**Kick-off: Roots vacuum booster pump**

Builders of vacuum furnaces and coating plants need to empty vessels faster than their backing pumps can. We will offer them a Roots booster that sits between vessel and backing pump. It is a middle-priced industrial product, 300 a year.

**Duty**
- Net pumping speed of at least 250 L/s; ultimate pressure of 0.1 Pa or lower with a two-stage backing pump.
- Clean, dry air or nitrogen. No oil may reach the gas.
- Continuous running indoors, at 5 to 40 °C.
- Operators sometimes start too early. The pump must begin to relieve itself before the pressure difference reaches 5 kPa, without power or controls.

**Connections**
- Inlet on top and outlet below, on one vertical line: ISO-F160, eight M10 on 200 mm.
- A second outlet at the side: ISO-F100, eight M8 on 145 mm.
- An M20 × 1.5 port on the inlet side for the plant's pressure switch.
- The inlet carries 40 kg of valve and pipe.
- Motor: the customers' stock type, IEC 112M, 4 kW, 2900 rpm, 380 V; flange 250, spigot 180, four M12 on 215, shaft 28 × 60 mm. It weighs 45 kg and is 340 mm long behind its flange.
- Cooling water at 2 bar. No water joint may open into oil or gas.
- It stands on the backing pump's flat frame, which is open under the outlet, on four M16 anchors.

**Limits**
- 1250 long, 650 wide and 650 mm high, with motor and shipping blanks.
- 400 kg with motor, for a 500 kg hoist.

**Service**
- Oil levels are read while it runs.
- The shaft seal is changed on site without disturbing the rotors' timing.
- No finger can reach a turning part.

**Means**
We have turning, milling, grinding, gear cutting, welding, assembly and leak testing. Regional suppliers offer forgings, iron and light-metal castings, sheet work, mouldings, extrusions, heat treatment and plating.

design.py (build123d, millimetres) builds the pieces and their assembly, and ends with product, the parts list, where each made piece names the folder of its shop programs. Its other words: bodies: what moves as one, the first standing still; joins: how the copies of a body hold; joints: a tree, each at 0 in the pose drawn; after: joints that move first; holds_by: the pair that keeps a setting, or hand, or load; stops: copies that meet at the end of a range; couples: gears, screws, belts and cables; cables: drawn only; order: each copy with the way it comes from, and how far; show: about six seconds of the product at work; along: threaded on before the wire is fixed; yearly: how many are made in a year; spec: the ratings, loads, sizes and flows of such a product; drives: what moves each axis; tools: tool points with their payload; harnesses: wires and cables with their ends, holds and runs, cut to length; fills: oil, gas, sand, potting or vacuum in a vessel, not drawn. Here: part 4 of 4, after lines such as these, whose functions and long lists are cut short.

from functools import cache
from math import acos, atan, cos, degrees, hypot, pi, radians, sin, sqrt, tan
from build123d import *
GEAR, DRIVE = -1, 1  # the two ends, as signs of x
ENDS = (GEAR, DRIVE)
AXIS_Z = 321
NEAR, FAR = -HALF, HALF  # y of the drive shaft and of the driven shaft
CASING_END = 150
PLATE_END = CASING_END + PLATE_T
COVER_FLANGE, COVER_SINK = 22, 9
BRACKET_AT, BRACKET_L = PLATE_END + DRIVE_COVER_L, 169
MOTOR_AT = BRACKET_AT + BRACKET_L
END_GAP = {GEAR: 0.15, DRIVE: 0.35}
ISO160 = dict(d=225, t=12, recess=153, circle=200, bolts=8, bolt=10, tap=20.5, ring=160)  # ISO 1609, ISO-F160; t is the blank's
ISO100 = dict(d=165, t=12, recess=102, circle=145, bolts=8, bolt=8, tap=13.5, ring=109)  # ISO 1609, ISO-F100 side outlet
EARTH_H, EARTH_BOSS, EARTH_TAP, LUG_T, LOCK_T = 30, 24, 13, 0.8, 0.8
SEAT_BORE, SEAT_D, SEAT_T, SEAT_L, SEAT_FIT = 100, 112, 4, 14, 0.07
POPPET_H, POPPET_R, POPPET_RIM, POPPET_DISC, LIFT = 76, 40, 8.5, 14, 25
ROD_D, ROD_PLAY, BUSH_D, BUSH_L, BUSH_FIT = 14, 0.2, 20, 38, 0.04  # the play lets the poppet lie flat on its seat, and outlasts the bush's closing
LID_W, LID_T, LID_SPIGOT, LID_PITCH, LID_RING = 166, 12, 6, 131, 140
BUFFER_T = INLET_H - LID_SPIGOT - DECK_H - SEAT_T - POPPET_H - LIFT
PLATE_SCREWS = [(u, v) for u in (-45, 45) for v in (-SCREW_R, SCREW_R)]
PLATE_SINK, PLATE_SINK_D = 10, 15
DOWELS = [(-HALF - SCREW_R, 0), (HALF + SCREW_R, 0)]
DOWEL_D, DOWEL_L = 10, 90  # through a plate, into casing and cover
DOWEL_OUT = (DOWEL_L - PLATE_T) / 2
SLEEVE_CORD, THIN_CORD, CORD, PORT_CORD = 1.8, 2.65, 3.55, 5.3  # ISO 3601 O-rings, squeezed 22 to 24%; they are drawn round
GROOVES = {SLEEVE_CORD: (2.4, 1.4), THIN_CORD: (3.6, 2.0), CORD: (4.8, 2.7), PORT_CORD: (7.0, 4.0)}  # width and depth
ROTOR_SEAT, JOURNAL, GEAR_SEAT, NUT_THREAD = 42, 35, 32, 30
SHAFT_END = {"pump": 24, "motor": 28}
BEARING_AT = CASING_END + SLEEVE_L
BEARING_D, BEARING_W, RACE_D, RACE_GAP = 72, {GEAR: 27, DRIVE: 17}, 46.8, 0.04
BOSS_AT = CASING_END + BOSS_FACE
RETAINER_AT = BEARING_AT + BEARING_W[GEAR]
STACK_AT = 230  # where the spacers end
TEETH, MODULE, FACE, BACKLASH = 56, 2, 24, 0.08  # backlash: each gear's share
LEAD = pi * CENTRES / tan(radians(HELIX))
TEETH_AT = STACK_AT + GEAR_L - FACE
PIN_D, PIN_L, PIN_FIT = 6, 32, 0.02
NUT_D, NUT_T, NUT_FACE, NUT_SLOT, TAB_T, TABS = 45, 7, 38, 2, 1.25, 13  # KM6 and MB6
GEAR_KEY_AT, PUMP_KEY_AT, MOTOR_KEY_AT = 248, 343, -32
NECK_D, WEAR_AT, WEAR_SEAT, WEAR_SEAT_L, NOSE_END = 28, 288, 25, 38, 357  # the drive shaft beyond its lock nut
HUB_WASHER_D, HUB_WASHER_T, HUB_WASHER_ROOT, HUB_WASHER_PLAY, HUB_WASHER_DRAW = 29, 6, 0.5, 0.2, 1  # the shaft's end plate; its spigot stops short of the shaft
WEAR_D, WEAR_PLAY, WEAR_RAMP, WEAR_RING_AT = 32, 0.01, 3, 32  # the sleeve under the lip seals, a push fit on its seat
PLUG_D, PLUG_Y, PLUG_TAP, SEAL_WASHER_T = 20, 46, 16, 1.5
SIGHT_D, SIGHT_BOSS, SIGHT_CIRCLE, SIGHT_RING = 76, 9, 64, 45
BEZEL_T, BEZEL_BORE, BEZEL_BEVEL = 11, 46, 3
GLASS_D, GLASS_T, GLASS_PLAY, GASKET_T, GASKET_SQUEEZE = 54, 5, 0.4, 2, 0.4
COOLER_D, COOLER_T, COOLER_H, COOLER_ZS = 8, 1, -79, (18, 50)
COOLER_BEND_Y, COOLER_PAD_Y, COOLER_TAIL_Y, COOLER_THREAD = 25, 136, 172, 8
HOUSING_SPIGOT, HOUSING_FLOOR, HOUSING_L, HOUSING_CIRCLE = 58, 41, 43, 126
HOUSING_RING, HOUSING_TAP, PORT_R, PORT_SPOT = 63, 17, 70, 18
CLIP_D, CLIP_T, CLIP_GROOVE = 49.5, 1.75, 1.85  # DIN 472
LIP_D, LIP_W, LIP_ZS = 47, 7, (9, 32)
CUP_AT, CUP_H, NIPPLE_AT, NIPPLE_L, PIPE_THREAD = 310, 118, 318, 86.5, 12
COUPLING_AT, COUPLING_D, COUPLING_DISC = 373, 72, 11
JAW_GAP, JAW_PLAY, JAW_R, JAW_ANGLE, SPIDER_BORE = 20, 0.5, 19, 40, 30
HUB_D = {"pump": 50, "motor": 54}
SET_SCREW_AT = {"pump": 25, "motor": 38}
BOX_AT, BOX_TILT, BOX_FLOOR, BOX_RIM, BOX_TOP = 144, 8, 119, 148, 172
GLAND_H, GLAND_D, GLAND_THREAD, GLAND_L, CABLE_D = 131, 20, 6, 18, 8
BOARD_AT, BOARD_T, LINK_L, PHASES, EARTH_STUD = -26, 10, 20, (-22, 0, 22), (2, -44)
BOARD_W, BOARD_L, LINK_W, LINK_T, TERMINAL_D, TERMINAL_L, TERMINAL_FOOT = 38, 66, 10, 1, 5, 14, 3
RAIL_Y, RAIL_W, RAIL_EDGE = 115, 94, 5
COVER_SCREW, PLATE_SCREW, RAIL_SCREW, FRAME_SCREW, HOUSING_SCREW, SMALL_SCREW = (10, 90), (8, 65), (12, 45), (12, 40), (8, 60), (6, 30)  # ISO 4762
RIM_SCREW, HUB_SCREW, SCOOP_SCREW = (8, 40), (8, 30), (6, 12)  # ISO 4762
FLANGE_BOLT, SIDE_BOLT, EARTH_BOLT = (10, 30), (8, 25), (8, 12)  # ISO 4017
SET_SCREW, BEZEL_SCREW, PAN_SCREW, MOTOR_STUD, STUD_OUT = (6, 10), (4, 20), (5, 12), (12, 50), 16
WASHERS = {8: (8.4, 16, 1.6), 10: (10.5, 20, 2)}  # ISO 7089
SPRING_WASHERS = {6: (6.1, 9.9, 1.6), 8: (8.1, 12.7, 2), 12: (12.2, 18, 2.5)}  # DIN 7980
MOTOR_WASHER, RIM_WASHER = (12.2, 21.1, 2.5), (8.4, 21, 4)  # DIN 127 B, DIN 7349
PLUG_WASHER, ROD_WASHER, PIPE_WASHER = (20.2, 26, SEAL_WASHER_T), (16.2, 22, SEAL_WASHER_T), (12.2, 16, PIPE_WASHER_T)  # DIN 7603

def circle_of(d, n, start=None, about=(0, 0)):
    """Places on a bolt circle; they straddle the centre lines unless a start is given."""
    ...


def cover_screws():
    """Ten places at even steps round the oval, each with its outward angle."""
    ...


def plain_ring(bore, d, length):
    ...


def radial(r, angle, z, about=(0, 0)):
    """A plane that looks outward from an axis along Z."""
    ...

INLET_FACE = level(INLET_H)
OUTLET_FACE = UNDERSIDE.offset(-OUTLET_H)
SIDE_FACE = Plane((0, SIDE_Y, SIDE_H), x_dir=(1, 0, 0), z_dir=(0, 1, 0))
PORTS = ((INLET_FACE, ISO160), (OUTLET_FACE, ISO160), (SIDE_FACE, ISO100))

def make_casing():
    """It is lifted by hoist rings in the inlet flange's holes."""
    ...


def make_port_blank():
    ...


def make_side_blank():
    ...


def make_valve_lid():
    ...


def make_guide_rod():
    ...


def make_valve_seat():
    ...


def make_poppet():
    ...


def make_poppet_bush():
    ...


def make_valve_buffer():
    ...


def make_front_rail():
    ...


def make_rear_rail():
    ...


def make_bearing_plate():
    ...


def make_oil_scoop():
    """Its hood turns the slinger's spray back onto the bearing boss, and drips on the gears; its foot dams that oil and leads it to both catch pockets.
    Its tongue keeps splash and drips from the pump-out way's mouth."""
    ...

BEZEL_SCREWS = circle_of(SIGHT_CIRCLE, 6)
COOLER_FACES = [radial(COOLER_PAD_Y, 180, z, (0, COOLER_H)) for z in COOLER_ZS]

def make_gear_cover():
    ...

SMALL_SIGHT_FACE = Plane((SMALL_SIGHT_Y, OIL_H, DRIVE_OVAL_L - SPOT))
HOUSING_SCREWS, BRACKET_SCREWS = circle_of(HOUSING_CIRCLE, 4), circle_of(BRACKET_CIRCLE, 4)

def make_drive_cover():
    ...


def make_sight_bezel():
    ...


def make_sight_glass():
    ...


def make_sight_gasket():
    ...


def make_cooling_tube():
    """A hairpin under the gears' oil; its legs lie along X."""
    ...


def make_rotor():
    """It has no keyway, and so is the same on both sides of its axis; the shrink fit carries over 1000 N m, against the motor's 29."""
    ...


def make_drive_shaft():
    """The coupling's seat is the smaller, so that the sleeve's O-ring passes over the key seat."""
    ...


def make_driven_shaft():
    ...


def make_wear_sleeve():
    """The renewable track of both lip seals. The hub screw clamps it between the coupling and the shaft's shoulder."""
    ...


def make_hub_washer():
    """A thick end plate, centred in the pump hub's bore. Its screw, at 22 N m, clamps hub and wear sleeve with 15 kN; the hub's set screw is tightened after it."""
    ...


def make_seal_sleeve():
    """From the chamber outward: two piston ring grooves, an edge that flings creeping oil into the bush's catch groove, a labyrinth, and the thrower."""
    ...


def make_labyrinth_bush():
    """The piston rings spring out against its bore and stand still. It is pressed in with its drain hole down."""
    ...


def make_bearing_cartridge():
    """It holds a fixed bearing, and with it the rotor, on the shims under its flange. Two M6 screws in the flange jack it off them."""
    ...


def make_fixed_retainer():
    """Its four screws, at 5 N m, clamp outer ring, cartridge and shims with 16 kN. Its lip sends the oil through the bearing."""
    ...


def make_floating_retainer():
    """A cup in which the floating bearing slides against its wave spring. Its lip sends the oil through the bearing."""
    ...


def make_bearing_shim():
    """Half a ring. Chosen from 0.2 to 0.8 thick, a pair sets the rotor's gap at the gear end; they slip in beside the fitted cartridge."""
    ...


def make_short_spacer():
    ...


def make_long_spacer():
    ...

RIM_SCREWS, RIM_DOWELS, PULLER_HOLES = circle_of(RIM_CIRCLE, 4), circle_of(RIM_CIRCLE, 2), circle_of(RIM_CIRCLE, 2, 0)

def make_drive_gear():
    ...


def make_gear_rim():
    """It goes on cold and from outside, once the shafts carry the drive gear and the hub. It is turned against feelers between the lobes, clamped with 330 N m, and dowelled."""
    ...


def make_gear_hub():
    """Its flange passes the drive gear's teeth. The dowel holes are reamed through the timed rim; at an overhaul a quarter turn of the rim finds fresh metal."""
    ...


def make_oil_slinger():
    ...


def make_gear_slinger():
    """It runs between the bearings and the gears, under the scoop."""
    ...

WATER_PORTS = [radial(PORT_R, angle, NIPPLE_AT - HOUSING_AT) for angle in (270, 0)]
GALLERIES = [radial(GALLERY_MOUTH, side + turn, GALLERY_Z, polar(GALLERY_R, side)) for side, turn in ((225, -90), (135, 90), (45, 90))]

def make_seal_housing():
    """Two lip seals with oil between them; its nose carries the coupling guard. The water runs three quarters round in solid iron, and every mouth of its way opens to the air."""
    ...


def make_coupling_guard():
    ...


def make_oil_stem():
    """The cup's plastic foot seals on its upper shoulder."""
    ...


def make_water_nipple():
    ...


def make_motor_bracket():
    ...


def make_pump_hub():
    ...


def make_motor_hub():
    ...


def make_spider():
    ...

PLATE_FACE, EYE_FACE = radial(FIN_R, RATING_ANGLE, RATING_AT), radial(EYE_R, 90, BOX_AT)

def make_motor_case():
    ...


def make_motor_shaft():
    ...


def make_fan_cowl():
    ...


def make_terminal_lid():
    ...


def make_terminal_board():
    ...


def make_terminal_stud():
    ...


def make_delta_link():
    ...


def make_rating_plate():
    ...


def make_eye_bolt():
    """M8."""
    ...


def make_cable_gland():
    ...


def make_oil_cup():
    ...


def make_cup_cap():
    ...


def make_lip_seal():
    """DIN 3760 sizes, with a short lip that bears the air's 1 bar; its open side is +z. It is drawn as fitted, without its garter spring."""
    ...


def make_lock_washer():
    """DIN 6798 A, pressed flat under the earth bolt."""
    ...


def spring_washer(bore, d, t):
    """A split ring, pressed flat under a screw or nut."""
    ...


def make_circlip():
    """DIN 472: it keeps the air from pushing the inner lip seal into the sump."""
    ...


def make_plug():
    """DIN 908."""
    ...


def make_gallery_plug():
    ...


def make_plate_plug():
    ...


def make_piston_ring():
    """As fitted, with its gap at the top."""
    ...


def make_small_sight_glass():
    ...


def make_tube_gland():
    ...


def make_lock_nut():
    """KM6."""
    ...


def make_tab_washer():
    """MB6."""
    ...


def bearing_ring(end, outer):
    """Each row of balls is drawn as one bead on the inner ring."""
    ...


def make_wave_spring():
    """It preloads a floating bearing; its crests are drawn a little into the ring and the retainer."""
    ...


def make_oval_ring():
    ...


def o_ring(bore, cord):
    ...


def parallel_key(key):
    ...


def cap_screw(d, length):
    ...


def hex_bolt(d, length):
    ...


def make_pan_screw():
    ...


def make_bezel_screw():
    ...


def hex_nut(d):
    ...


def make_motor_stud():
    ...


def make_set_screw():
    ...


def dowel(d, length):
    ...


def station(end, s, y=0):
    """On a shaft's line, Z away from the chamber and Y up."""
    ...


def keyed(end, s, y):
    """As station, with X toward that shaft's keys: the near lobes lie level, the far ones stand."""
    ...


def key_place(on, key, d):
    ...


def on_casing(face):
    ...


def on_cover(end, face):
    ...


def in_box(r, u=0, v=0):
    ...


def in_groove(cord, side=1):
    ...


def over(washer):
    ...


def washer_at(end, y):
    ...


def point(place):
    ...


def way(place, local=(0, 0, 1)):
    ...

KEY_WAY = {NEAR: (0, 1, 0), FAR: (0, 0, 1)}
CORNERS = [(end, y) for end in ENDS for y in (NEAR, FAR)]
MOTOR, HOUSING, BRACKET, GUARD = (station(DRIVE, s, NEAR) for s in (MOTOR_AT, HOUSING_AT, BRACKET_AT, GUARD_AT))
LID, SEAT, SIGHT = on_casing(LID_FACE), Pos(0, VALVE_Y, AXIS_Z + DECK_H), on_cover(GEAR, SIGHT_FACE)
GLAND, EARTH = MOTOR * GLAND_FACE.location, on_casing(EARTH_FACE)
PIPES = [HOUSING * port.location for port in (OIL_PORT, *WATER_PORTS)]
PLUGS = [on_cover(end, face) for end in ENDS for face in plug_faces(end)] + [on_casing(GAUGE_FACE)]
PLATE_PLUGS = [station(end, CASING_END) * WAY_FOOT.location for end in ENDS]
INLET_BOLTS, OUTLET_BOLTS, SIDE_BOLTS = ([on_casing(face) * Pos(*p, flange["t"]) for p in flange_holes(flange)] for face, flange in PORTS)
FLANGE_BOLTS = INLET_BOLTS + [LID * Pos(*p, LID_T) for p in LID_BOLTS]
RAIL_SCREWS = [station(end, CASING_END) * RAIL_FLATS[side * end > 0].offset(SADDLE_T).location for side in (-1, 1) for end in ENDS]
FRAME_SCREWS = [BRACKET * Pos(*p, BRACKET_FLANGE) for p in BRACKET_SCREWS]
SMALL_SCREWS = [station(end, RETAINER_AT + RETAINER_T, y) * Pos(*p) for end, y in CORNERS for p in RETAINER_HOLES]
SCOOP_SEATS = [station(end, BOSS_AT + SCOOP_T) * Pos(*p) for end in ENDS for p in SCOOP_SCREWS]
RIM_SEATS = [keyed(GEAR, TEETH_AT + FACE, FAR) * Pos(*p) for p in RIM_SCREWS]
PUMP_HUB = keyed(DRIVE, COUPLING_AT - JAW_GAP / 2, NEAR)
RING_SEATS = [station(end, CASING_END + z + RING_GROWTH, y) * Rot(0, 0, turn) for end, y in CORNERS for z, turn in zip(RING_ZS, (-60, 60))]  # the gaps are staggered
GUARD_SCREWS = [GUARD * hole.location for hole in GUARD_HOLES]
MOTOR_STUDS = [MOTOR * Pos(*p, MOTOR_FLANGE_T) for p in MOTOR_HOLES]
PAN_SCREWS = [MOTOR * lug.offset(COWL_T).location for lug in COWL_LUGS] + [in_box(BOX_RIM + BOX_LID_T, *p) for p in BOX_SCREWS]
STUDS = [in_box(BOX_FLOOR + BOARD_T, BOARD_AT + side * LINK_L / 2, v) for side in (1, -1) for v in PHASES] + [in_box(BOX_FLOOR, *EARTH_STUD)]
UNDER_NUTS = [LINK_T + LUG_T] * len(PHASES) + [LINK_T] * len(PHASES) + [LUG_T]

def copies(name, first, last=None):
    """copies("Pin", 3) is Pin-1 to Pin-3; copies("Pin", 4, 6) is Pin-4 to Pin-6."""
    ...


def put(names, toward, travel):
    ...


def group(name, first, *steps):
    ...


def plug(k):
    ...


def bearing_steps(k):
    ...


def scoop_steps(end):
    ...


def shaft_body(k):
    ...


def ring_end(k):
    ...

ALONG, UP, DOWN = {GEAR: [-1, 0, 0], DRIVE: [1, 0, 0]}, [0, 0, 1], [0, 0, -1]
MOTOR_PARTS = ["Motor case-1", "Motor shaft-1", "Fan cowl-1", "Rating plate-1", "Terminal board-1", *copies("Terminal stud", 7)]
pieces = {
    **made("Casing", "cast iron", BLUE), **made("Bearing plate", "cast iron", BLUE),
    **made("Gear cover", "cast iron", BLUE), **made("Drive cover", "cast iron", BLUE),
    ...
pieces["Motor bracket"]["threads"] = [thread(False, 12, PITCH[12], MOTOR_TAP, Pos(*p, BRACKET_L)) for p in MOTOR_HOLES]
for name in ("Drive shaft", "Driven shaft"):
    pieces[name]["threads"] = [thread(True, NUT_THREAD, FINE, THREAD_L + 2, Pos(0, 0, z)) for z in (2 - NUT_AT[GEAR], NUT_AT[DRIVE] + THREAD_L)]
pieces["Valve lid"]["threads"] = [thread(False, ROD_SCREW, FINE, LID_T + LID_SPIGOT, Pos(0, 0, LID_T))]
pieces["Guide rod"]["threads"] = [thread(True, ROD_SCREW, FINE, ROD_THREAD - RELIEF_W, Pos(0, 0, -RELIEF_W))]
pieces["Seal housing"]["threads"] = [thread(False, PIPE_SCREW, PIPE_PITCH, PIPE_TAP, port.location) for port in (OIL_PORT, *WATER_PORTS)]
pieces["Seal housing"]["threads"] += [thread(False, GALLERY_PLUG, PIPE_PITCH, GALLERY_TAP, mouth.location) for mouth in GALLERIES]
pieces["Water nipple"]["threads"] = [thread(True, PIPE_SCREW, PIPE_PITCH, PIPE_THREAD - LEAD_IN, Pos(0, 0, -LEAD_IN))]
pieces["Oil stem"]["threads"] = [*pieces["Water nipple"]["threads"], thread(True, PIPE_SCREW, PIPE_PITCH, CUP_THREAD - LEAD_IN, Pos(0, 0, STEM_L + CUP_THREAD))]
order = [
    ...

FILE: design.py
    *[step for k in range(1, 5) for step in bearing_steps(k)], *scoop_steps(GEAR), *scoop_steps(DRIVE),
    *put([*copies("Short spacer", 2), "Gear slinger-1"], ALONG[GEAR], 90), *put("Gear key-1", KEY_WAY[NEAR], 15), *put("Gear key-2", KEY_WAY[FAR], 15),
    *put(["Gear hub-1", "Drive gear-1", *copies("Tab washer", 2), *copies("Lock nut", 2)], ALONG[GEAR], 70),
    {"put": ["Gear rim-1"], "from": ALONG[GEAR], "travel": 40, "lead": -LEAD, "at": [0, FAR, AXIS_Z]},
    *put([*copies("Rim washer", 4), *copies("Shaft spring washer", 4), *copies("Rim screw", 4), *copies("Rim dowel", 2)], ALONG[GEAR], 50),
    *put([*copies("Long spacer", 2), "Oil slinger-1", *copies("Tab washer", 3, 4), *copies("Lock nut", 3, 4)], ALONG[DRIVE], 180),
    *group("gear cover", "Gear cover-1", [{"put": ["Cooling tube-1"], "path": [[0, -84, 0], [0, 0, 40], [70, 0, 0]]}], put(copies("Tube gland", 2), [0, 1, 0], 50),
           put(["Sight O-ring-1", "Sight glass-1", "Sight gasket-1", "Sight bezel-1", *copies("Bezel screw", 6)], ALONG[GEAR], 30), plug(1), plug(2)),
    *put(["@gear cover", *copies("Cover screw", 10)], ALONG[GEAR], 200),
    *group("drive cover", "Drive cover-1", put("Small sight glass-1", ALONG[DRIVE], 50), plug(3), plug(4)),
    *put(["@drive cover", *copies("Cover screw", 11, 20)], ALONG[DRIVE], 170),
    *group("shaft seal", "Seal housing-1", put(["Lip seal-1", "Circlip-1", "Housing O-ring-1"], ALONG[GEAR], 35), put("Lip seal-2", ALONG[DRIVE], 30),
           *[put(f"Gallery plug-{k + 1}", way(HOUSING * mouth.location), 25) for k, mouth in enumerate(GALLERIES)]),
    *group("wear sleeve", "Wear sleeve-1", put("Sleeve O-ring-1", ALONG[DRIVE], 15)),
    *put(["@wear sleeve", "@shaft seal", *copies("Housing washer", 4), *copies("Housing screw", 4)], ALONG[DRIVE], 100),
    {"put": ["Pump key-1"], "path": [[0, 6, 0], [30, 0, 0]]}, *group("pump hub", "Pump hub-1", put("Set screw-1", KEY_WAY[NEAR], 20)),
    *put(["@pump hub", "Hub washer-1", "Shaft spring washer-5", "Hub screw-1", "Spider-1"], ALONG[DRIVE], 45),
    *put("Coupling guard-1", ALONG[DRIVE], 70), *[step for k, place in enumerate(GUARD_SCREWS) for step in put(f"Guard screw-{k + 1}", way(place), 20)],
    *put("Motor bracket-1", ALONG[DRIVE], 180),
    *[{"put": [name], "path": [[80, 0, 0], [0, -u / 4, -v / 4], [BRACKET_L, 0, 0]]} for k, (u, v) in enumerate(BRACKET_SCREWS) for name in (f"Spring washer-{k + 5}", f"Frame screw-{k + 1}")],
    *group("motor", MOTOR_PARTS, put("Eye bolt-1", UP, 25), *[put(f"Pan screw-{k + 1}", way(PAN_SCREWS[k]), 20) for k in range(3)],
           put("Motor key-1", KEY_WAY[NEAR], 15), put("Motor hub-1", ALONG[GEAR], 70), put("Set screw-2", KEY_WAY[NEAR], 20)),
    *put([*copies("Motor stud", 4), "@motor"], ALONG[DRIVE], 110),
    *[{"put": [f"{name}-{k + 1}"], "path": [[off, 0, 0], [0, *outward]]} for name, off in (("Motor washer", 17), ("Motor nut", 14.5)) for k, outward in enumerate(circle_of(100, 4))],
    *put(["Pipe washer-1", "Oil stem-1"], UP, 90), {"put": ["Oil cup-1", "Cup cap-1"], "from": UP, "travel": 40},
    *put(["Pipe washer-2", "Water nipple-1"], DOWN, 90), *put(["Pipe washer-3", "Water nipple-2"], [0, 1, 0], 90),
    *group("poppet", "Poppet-1", put("Poppet bush-1", UP, 50)), *put("@poppet", UP, 130),
    *group("lid", "Valve lid-1", put(["Rod washer-1", "Guide rod-1"], UP, 100), put(["Valve buffer-1", "Lid O-ring-1"], DOWN, 80)),
    *put(["@lid", *copies("Flange washer", 9, 12), *copies("Flange bolt", 9, 12)], UP, 90),
    *put(["Earth washer-1", "Earth lock washer-1", "Earth bolt-1"], [0, 1, 0], 20),
    *put("Cable gland-1", ALONG[DRIVE], 15), *put([*copies("Delta link", 3), *copies("Terminal nut", 7), "Terminal lid-1", *copies("Pan screw", 4, 7)], way(STUDS[0]), 40),
    *group("side blank", "Side blank-1", put("Side O-ring-1", [0, -1, 0], 10)), *put(["@side blank", *copies("Side washer", 8), *copies("Side bolt", 8)], [0, 1, 0], 35),
    *group("inlet blank", "Port blank-1", put("Port O-ring-1", DOWN, 10)), *put(["@inlet blank", *copies("Flange washer", 8), *copies("Flange bolt", 8)], UP, 35),
]

product = {
    "name": "Roots vacuum booster pump with bypass valve",
    "yearly": 300,
    "pieces": pieces,
    "bodies": {
        "frame": ["Casing-1"],
        "drive rotor": ["Drive shaft-1", "Drive gear-1", "Gear slinger-1", *shaft_body(1), "Wear sleeve-1", "Sleeve O-ring-1", "Pump key-1", "Pump hub-1", "Hub washer-1", "Shaft spring washer-5", "Hub screw-1",
                        "Spider-1", "Motor hub-1", "Motor key-1", "Motor shaft-1", *copies("Set screw", 2)],
        "driven rotor": ["Driven shaft-1", "Gear hub-1", "Gear rim-1", "Oil slinger-1", *shaft_body(2), *copies("Rim washer", 4), *copies("Shaft spring washer", 4), *copies("Rim screw", 4), *copies("Rim dowel", 2)],
        "poppet": ["Poppet-1", "Poppet bush-1"],
    },
    "joins": [
        ["Rotor-1", "Drive shaft-1", "press"], ["Rotor-2", "Driven shaft-1", "press"],  # heated and shrunk on
        ["Drive gear-1", "Drive shaft-1", "press"], ["Gear hub-1", "Driven shaft-1", "press"],  # heated and shrunk on
        ["Valve seat-1", "Casing-1", "press"], ["Poppet bush-1", "Poppet-1", "press"],
        ["Valve buffer-1", "Guide rod-1", "press"],  # stretched over the rod
        *[[seal, "Seal housing-1", "press"] for seal in copies("Lip seal", 2)],
        *[[name, f"Bearing plate-{k // 2 + 1}", "press"] for k, name in enumerate(copies("Labyrinth bush", 4))],
        *[[pin, f"Bearing plate-{k // 2 + 1}", "press"] for k, pin in enumerate(copies("Dowel", 4))],  # m6 in H7, tapped in, and shut in by blind holes
        *[[pin, "Gear hub-1", "press"] for pin in copies("Rim dowel", 2)],
        ["Circlip-1", "Seal housing-1", "snap"],  # closed with pliers, it springs into its groove
        *[[gland, "Cooling tube-1", "crimp"] for gland in copies("Tube gland", 2)],  # the nut swages an olive onto the tube
    ],
    "joints": [
        {"name": "drive rotor", "type": "hinge", "on": "frame", "moves": "drive rotor", "at": [0, NEAR, AXIS_Z], "axis": [1, 0, 0]},
        {"name": "driven rotor", "type": "hinge", "on": "frame", "moves": "driven rotor", "at": [0, FAR, AXIS_Z], "axis": [1, 0, 0]},
        {"name": "bypass valve", "type": "slide", "on": "frame", "moves": "poppet", "at": point(SEAT * Pos(0, 0, SEAT_T + POPPET_H - BUSH_L / 2)), "axis": UP, "range": [0, LIFT], "holds_by": "load"},
    ],
    "stops": [{"joint": "bypass valve", "at": 0, "between": ["Poppet-1", "Valve seat-1"]}, {"joint": "bypass valve", "at": LIFT, "between": ["Poppet-1", "Valve buffer-1"]}],
    "couples": [{"follows": "driven rotor", "drive": "drive rotor", "ratio": -1, "between": ["Gear rim-1", "Drive gear-1"]}],
    "drives": [{"joint": "drive rotor", "by": ["Motor case-1", "Motor shaft-1"], "rated": 13.2, "peak": 29, "speed": 2900 * 6, "brake": False}],
    "tools": [{"on": "Casing-1", "at": point(on_casing(INLET_FACE)), "payload_kg": 40}],  # an estimate of the valve and pipe that stand on the inlet
    "fills": [{"in": "Gear cover-1", "of": "mineral oil", "litres": 1.0}, {"in": "Drive cover-1", "of": "mineral oil", "litres": 0.6}, {"in": "Oil cup-1", "of": "mineral oil", "litres": 0.05}],
    # Lifting, 342 kg on three leaning legs: two M10 swivel hoist rings (400 kg) replace the inlet blank's front and rear bolts on the gear side and take 76 and 156 kg;
    # a web sling, choked round the motor bracket beside its band, takes 117. The hook stands 1.2 m over the inlet's motor-side rim. The motor's eye lifts the motor alone
    # Supply: 3 x 380 V, 50 Hz, 8.2 A and earth, from the plant's isolator, 10 A aM fuses, contactor and overload relay (set to 8.2 A), which stand
    # apart and are interlocked with the backing pump. It feeds the one motor through its gland; a lead of its own bonds the casing to the plant's earth
    "harnesses": [{
        "name": "Supply", "after": "Delta link-3",
        "ends": {"plant": {"by": "open", "at": point(GLAND * Pos(0, 0, 30)), "out": ALONG[GEAR]},
                 "jacket": {"by": "strip", "at": point(GLAND * Pos(0, 0, -12)), "along": ALONG[GEAR]},
                 "u": ring_end(1), "v": ring_end(2), "w": ring_end(3), "pe": ring_end(7)},
        "holds": {"gland": {"by": "Cable gland-1", "at": point(GLAND * Pos(0, 0, 6)), "along": ALONG[GEAR]}},
        "runs": [["plant", 24, "gland", 18, "jacket"], ["jacket", 53, "u"], ["jacket", 47, "v"], ["jacket", 53, "w"], ["jacket", 62, "pe"]],
        "cables": [{"kind": "4x1.5 cable", "d": CABLE_D, "from": "plant", "to": "jacket",
                    "cores": [["L1", "1", "1", "brown", 8.2], ["L2", "2", "2", "black", 8.2], ["L3", "3", "3", "grey", 8.2], ["PE", "4", "4", "green-yellow", 0]]}],
        "wires": [["L1", "jacket.1", "u.1", "1.5 mm2 brown", 8.2], ["L2", "jacket.2", "v.1", "1.5 mm2 black", 8.2], ["L3", "jacket.3", "w.1", "1.5 mm2 grey", 8.2], ["PE", "jacket.4", "pe.1", "1.5 mm2 green-yellow"]],
    }, {
        "name": "Bonding", "after": "Flange bolt-12",
        "ends": {"casing": {"on": "Earth bolt-1", "by": "ring M8", "at": point(EARTH), "out": ALONG[DRIVE], "row": way(EARTH)},
                 "plant": {"by": "open", "at": point(EARTH * Pos(70, 0, 3)), "out": ALONG[GEAR]}},
        "runs": [["casing", 61, "plant"]],
        "wires": [["PE", "casing.1", "plant.1", "4 mm2 green-yellow"]],
    }],
    "order": order,
    "show": [{"move": {"drive rotor": 180}, "seconds": 1},
             {"move": {"drive rotor": 720, "bypass valve": LIFT}, "seconds": 1.5, "steady": True},
             {"move": {"drive rotor": 1260, "bypass valve": 0}, "seconds": 1.5, "steady": True},
             {"move": {"drive rotor": 2160}, "seconds": 2.5, "steady": True}],
    "spec": {
        "grams": 310000,  # 265 kg of pump and 45 kg of motor, without oil
        "size": [1134, 547, 567], "volts": 380, "watts": 4000, "rpm": 2900, "ip": 44, "range_c": [5, 100],
        "mbar": 0.0005,
        "vacuum": ["Casing-1", "Bearing plate-1", "Bearing plate-2", "Gear cover-1", "Drive cover-1", "Valve lid-1", "Seal housing-1", "Sight glass-1", "Side blank-1", *copies("Port blank", 2)],
        "wetted": ["Casing-1", "Rotor-1", "Rotor-2", "Bearing plate-1", "Bearing plate-2", "Poppet-1", "Valve seat-1", "Guide rod-1", "Valve lid-1",
                   "Poppet bush-1", "Valve buffer-1", "Side blank-1", *copies("Seal sleeve", 4), *copies("Labyrinth bush", 4), *copies("Piston ring", 8)],  # by the dry gas that is pumped
        "meets": ["air", "nitrogen"],
        "mates": [["Casing-1", name, point(on_casing(face)), way(on_casing(face))] for name, face in (("ISO-F160 flange", INLET_FACE), ("ISO-F160 flange", OUTLET_FACE), ("ISO-F100 flange", SIDE_FACE))],
        # The air flow is the bypass; the rotors carry the main flow in shut pockets, once the two shipping blanks are off
        "flows": [{"of": "air", "bar": 0.04, "in": point(on_casing(OUTLET_FACE.offset(-15))), "out": point(on_casing(INLET_FACE.offset(-15))), "open": {"bypass valve": LIFT}, "bore": 20},
                  {"of": "water", "bar": 2, "bore": 5, **{mouth: point(HOUSING * port.offset(NIPPLE_L - 3).location) for mouth, port in zip(("in", "out"), WATER_PORTS)}},
                  {"of": "water", "bar": 2, "bore": 5, **{mouth: point(on_cover(GEAR, face.offset(COOLER_TAIL_Y - COOLER_PAD_Y - 3))) for mouth, face in zip(("in", "out"), COOLER_FACES)}}],
        "loads": [{"joint": "drive rotor", "newton_metres": 13.2}, {"in": "Casing-1", "bar": 1}],
    },
}

if __name__ == "__main__":
    plate, rotor, sleeve, blank, lip_seal, nipple = make_bearing_plate(), make_rotor(), make_seal_sleeve(), make_port_blank(), make_lip_seal(), make_water_nipple()
    fixed_retainer, floating_retainer, cartridge, lock_nut, oval_ring = make_fixed_retainer(), make_floating_retainer(), make_bearing_cartridge(), make_lock_nut(), make_oval_ring()
    screw_plug, stud, pan_screw, bezel_screw = make_plug(), make_terminal_stud(), make_pan_screw(), make_bezel_screw()
    bush, tab_washer, wave_spring, piston_ring, shim, scoop = make_labyrinth_bush(), make_tab_washer(), make_wave_spring(), make_piston_ring(), make_bearing_shim(), make_oil_scoop()
    assembly = Compound(children=[
        Pos(0, 0, AXIS_Z) * make_casing(),  # Casing-1
        *[station(end, CASING_END) * plate for end in ENDS],  # Bearing plate
        *[place * make_plate_plug() for place in PLATE_PLUGS],  # Plate plug
        station(GEAR, PLATE_END) * make_gear_cover(),  # Gear cover-1
        station(DRIVE, PLATE_END) * make_drive_cover(),  # Drive cover-1
        Pos(0, -RAIL_Y, 0) * make_front_rail(),  # Front rail-1
        Pos(0, RAIL_Y, 0) * make_rear_rail(),  # Rear rail-1
        *[place * spring_washer(*SPRING_WASHERS[12]) for place in RAIL_SCREWS + FRAME_SCREWS],  # Spring washer
        *[place * over(SPRING_WASHERS[12]) * cap_screw(*RAIL_SCREW) for place in RAIL_SCREWS],  # Rail screw
        *[station(end, s) * in_groove(CORD, side) * oval_ring for end in ENDS for s, side in ((CASING_END, 1), (PLATE_END, -1))],  # Oval O-ring
        *[station(end, CASING_END - DOWEL_OUT) * Pos(*p) * dowel(DOWEL_D, DOWEL_L) for end in ENDS for p in DOWELS],  # Dowel
        *[station(end, PLATE_END - PLATE_SINK) * Pos(*p) * cap_screw(*PLATE_SCREW) for end in ENDS for p in PLATE_SCREWS],  # Plate screw
        *[station(end, PLATE_END + COVER_FLANGE - COVER_SINK) * Pos(*p) * cap_screw(*COVER_SCREW) for end in ENDS for p, _ in cover_screws()],  # Cover screw
        *[on_casing(face) * blank for face, _ in PORTS[:2]],  # Port blank
        *[on_casing(face) * in_groove(PORT_CORD) * o_ring(ISO160["ring"], PORT_CORD) for face, _ in PORTS[:2]],  # Port O-ring

        on_casing(SIDE_FACE) * make_side_blank(),  # Side blank-1
        on_casing(SIDE_FACE) * in_groove(PORT_CORD) * o_ring(ISO100["ring"], PORT_CORD),  # Side O-ring-1
        *[place * plain_ring(*WASHERS[10]) for place in FLANGE_BOLTS],  # Flange washer
        *[place * over(WASHERS[10]) * hex_bolt(*FLANGE_BOLT) for place in FLANGE_BOLTS],  # Flange bolt
        *[place * plain_ring(*WASHERS[10]) for place in OUTLET_BOLTS],  # Outlet washer
        *[place * over(WASHERS[10]) * hex_bolt(*FLANGE_BOLT) for place in OUTLET_BOLTS],  # Outlet bolt
        *[place * plain_ring(*WASHERS[8]) for place in SIDE_BOLTS],  # Side washer
        *[place * over(WASHERS[8]) * hex_bolt(*SIDE_BOLT) for place in SIDE_BOLTS],  # Side bolt
        *[place * plain_ring(*PLUG_WASHER) for place in PLUGS],  # Sealing washer
        *[place * over(PLUG_WASHER) * screw_plug for place in PLUGS],  # Plug
        EARTH * Pos(0, 0, LUG_T) * plain_ring(*WASHERS[8]),  # Earth washer-1
        EARTH * Pos(0, 0, LUG_T) * over(WASHERS[8]) * make_lock_washer(),  # Earth lock washer-1
        EARTH * Pos(0, 0, LUG_T + LOCK_T) * over(WASHERS[8]) * hex_bolt(*EARTH_BOLT),  # Earth bolt-1
        SEAT * make_valve_seat(),  # Valve seat-1
        SEAT * Pos(0, 0, SEAT_T) * make_poppet(),  # Poppet-1
        SEAT * Pos(0, 0, SEAT_T + POPPET_H - BUSH_L) * make_poppet_bush(),  # Poppet bush-1
        LID * make_valve_lid(),  # Valve lid-1
        LID * in_groove(CORD) * o_ring(LID_RING, CORD),  # Lid O-ring-1
        LID * Pos(0, 0, LID_T) * plain_ring(*ROD_WASHER),  # Rod washer-1
        LID * Pos(0, 0, LID_T + SEAL_WASHER_T) * make_guide_rod(),  # Guide rod-1
        LID * Pos(0, 0, -LID_SPIGOT - BUFFER_T) * make_valve_buffer(),  # Valve buffer-1
        keyed(DRIVE, 0, NEAR) * make_drive_shaft(),  # Drive shaft-1
        keyed(DRIVE, 0, FAR) * make_driven_shaft(),  # Driven shaft-1
        *[keyed(DRIVE, END_GAP[GEAR] - CASING_END, y) * rotor for y in (NEAR, FAR)],  # Rotor
        *[keyed(end, CASING_END, y) * sleeve for end, y in CORNERS],  # Seal sleeve
        *[station(end, CASING_END, y) * bush for end, y in CORNERS],  # Labyrinth bush
        *[place * piston_ring for place in RING_SEATS],  # Piston ring
        *[station(GEAR, BEARING_AT, y) * cartridge for y in (NEAR, FAR)],  # Bearing cartridge
        *[station(GEAR, BOSS_AT, y) * Rot(0, 0, turn) * shim for y in (NEAR, FAR) for turn in (0, 180)],  # Bearing shim
        *[station(GEAR, BEARING_AT, y) * bearing_ring(GEAR, outer=False) for y in (NEAR, FAR)],  # Fixed bearing inner
        *[station(GEAR, BEARING_AT, y) * bearing_ring(GEAR, outer=True) for y in (NEAR, FAR)],  # Fixed bearing outer
        *[station(DRIVE, BEARING_AT, y) * bearing_ring(DRIVE, outer=False) for y in (NEAR, FAR)],  # Floating bearing inner
        *[station(DRIVE, BEARING_AT, y) * bearing_ring(DRIVE, outer=True) for y in (NEAR, FAR)],  # Floating bearing outer
        *[station(DRIVE, BEARING_AT + BEARING_W[DRIVE], y) * wave_spring for y in (NEAR, FAR)],  # Wave spring
        *[station(GEAR, RETAINER_AT, y) * fixed_retainer for y in (NEAR, FAR)],  # Fixed retainer
        *[station(DRIVE, BEARING_AT, y) * floating_retainer for y in (NEAR, FAR)],  # Floating retainer
        *[place * spring_washer(*SPRING_WASHERS[6]) for place in SMALL_SCREWS + SCOOP_SEATS],  # Small spring washer
        *[place * over(SPRING_WASHERS[6]) * cap_screw(*SMALL_SCREW) for place in SMALL_SCREWS],  # Small screw
        *[station(end, BOSS_AT) * scoop for end in ENDS],  # Oil scoop
        *[place * over(SPRING_WASHERS[6]) * cap_screw(*SCOOP_SCREW) for place in SCOOP_SEATS],  # Scoop screw
        *[station(GEAR, BEARING_AT + BEARING_W[GEAR], y) * make_short_spacer() for y in (NEAR, FAR)],  # Short spacer
        *[station(DRIVE, BEARING_AT + BEARING_W[DRIVE], y) * make_long_spacer() for y in (NEAR, FAR)],  # Long spacer
        *[key_place(keyed(GEAR, GEAR_KEY_AT, y), "gear", GEAR_SEAT) * parallel_key("gear") for y in (NEAR, FAR)],  # Gear key
        keyed(GEAR, TEETH_AT, NEAR) * make_drive_gear(),  # Drive gear-1
        keyed(GEAR, TEETH_AT, FAR) * make_gear_hub(),  # Gear hub-1
        keyed(GEAR, TEETH_AT, FAR) * make_gear_rim(),  # Gear rim-1
        *[place * plain_ring(*RIM_WASHER) for place in RIM_SEATS],  # Rim washer
        *[place * over(RIM_WASHER) * spring_washer(*SPRING_WASHERS[8]) for place in RIM_SEATS],  # Shaft spring washer
        *[place * over(RIM_WASHER) * over(SPRING_WASHERS[8]) * cap_screw(*RIM_SCREW) for place in RIM_SEATS],  # Rim screw
        *[keyed(GEAR, TEETH_AT + FACE - PIN_L, FAR) * Pos(*p) * dowel(PIN_D, PIN_L) for p in RIM_DOWELS],  # Rim dowel
        keyed(GEAR, STACK_AT, NEAR) * make_gear_slinger(),  # Gear slinger-1
        keyed(DRIVE, STACK_AT, FAR) * make_oil_slinger(),  # Oil slinger-1
        *[keyed(end, washer_at(end, y), y) * tab_washer for end, y in CORNERS],  # Tab washer
        *[keyed(end, washer_at(end, y) + TAB_T, y) * lock_nut for end, y in CORNERS],  # Lock nut
        SIGHT * in_groove(THIN_CORD, -1) * o_ring(SIGHT_RING, THIN_CORD),  # Sight O-ring-1
        SIGHT * make_sight_glass(),  # Sight glass-1
        SIGHT * Pos(0, 0, GLASS_T) * make_sight_gasket(),  # Sight gasket-1
        SIGHT * make_sight_bezel(),  # Sight bezel-1
        *[SIGHT * Pos(*p, BEZEL_T) * bezel_screw for p in BEZEL_SCREWS],  # Bezel screw
        on_cover(DRIVE, SMALL_SIGHT_FACE) * make_small_sight_glass(),  # Small sight glass-1
        Pos(-PLATE_END - sum(COOLER_ZS) / 2, COOLER_BEND_Y, AXIS_Z + COOLER_H) * Rot(0, 0, 90) * make_cooling_tube(),  # Cooling tube-1
        *[on_cover(GEAR, face) * make_tube_gland() for face in COOLER_FACES],  # Tube gland
        HOUSING * make_seal_housing(),  # Seal housing-1
        HOUSING * Pos(0, 0, LIP_ZS[0]) * lip_seal,  # Lip seal-1
        HOUSING * Pos(0, 0, LIP_ZS[1] + LIP_W) * Rot(180, 0, 0) * lip_seal,  # Lip seal-2
        HOUSING * Pos(0, 0, LIP_ZS[0] - CLIP_GROOVE) * make_circlip(),  # Circlip-1
        HOUSING * in_groove(THIN_CORD) * o_ring(HOUSING_RING, THIN_CORD),  # Housing O-ring-1
        *[HOUSING * mouth.location * make_gallery_plug() for mouth in GALLERIES],  # Gallery plug
        keyed(DRIVE, WEAR_AT, NEAR) * make_wear_sleeve(),  # Wear sleeve-1
        keyed(DRIVE, WEAR_AT + WEAR_RING_AT + GROOVES[SLEEVE_CORD][0] / 2, NEAR) * o_ring(WEAR_SEAT, SLEEVE_CORD),  # Sleeve O-ring-1
        *[HOUSING * Pos(*p, HOUSING_L) * spring_washer(*SPRING_WASHERS[8]) for p in HOUSING_SCREWS],  # Housing washer
        *[HOUSING * Pos(*p, HOUSING_L) * over(SPRING_WASHERS[8]) * cap_screw(*HOUSING_SCREW) for p in HOUSING_SCREWS],  # Housing screw
        *[place * plain_ring(*PIPE_WASHER) for place in PIPES],  # Pipe washer
        PIPES[0] * over(PIPE_WASHER) * make_oil_stem(),  # Oil stem-1
        Pos(CUP_AT, NEAR, AXIS_Z + CUP_H) * make_oil_cup(),  # Oil cup-1
        Pos(CUP_AT, NEAR, AXIS_Z + CUP_H) * make_cup_cap(),  # Cup cap-1
        *[place * over(PIPE_WASHER) * nipple for place in PIPES[1:]],  # Water nipple
        BRACKET * make_motor_bracket(),  # Motor bracket-1
        *[place * over(SPRING_WASHERS[12]) * cap_screw(*FRAME_SCREW) for place in FRAME_SCREWS],  # Frame screw
        key_place(keyed(DRIVE, PUMP_KEY_AT, NEAR), "pump", SHAFT_END["pump"]) * parallel_key("pump"),  # Pump key-1
        PUMP_HUB * make_pump_hub(),  # Pump hub-1
        PUMP_HUB * make_hub_washer(),  # Hub washer-1
        PUMP_HUB * Pos(0, 0, HUB_WASHER_T) * spring_washer(*SPRING_WASHERS[8]),  # Shaft spring washer-5
        PUMP_HUB * Pos(0, 0, HUB_WASHER_T) * over(SPRING_WASHERS[8]) * cap_screw(*HUB_SCREW),  # Hub screw-1
        keyed(DRIVE, COUPLING_AT - JAW_GAP / 2 + JAW_PLAY, NEAR) * make_spider(),  # Spider-1
        keyed(DRIVE, COUPLING_AT + JAW_GAP / 2, NEAR) * Rot(180, 0, 0) * make_motor_hub(),  # Motor hub-1
        key_place(keyed(DRIVE, MOTOR_AT + MOTOR_KEY_AT, NEAR), "motor", SHAFT_END["motor"]) * parallel_key("motor"),  # Motor key-1
        *[keyed(DRIVE, COUPLING_AT + side * (JAW_GAP / 2 + SET_SCREW_AT[hub]), NEAR) * radial(HUB_D[hub] / 2, 0, 0).location * make_set_screw() for hub, side in (("pump", -1), ("motor", 1))],  # Set screw
        GUARD * make_coupling_guard(),  # Coupling guard-1
        *[place * pan_screw for place in GUARD_SCREWS],  # Guard screw
        MOTOR * make_motor_case(),  # Motor case-1
        keyed(DRIVE, MOTOR_AT, NEAR) * make_motor_shaft(),  # Motor shaft-1
        MOTOR * make_fan_cowl(),  # Fan cowl-1
        MOTOR * PLATE_FACE.location * make_rating_plate(),  # Rating plate-1
        MOTOR * EYE_FACE.location * make_eye_bolt(),  # Eye bolt-1
        *[place * spring_washer(*MOTOR_WASHER) for place in MOTOR_STUDS],  # Motor washer
        *[place * Pos(0, 0, STUD_OUT) * make_motor_stud() for place in MOTOR_STUDS],  # Motor stud
        *[place * over(MOTOR_WASHER) * hex_nut(12) for place in MOTOR_STUDS],  # Motor nut
        in_box(BOX_FLOOR, BOARD_AT) * make_terminal_board(),  # Terminal board-1
        *[place * stud for place in STUDS],  # Terminal stud
        *[in_box(BOX_FLOOR + BOARD_T + TERMINAL_FOOT, BOARD_AT, v) * make_delta_link() for v in PHASES],  # Delta link
        *[place * Pos(0, 0, TERMINAL_FOOT + stack) * hex_nut(TERMINAL_D) for place, stack in zip(STUDS, UNDER_NUTS)],  # Terminal nut
        in_box(BOX_RIM) * make_terminal_lid(),  # Terminal lid-1
        *[place * pan_screw for place in PAN_SCREWS],  # Pan screw
        GLAND * make_cable_gland(),  # Cable gland-1
    ])
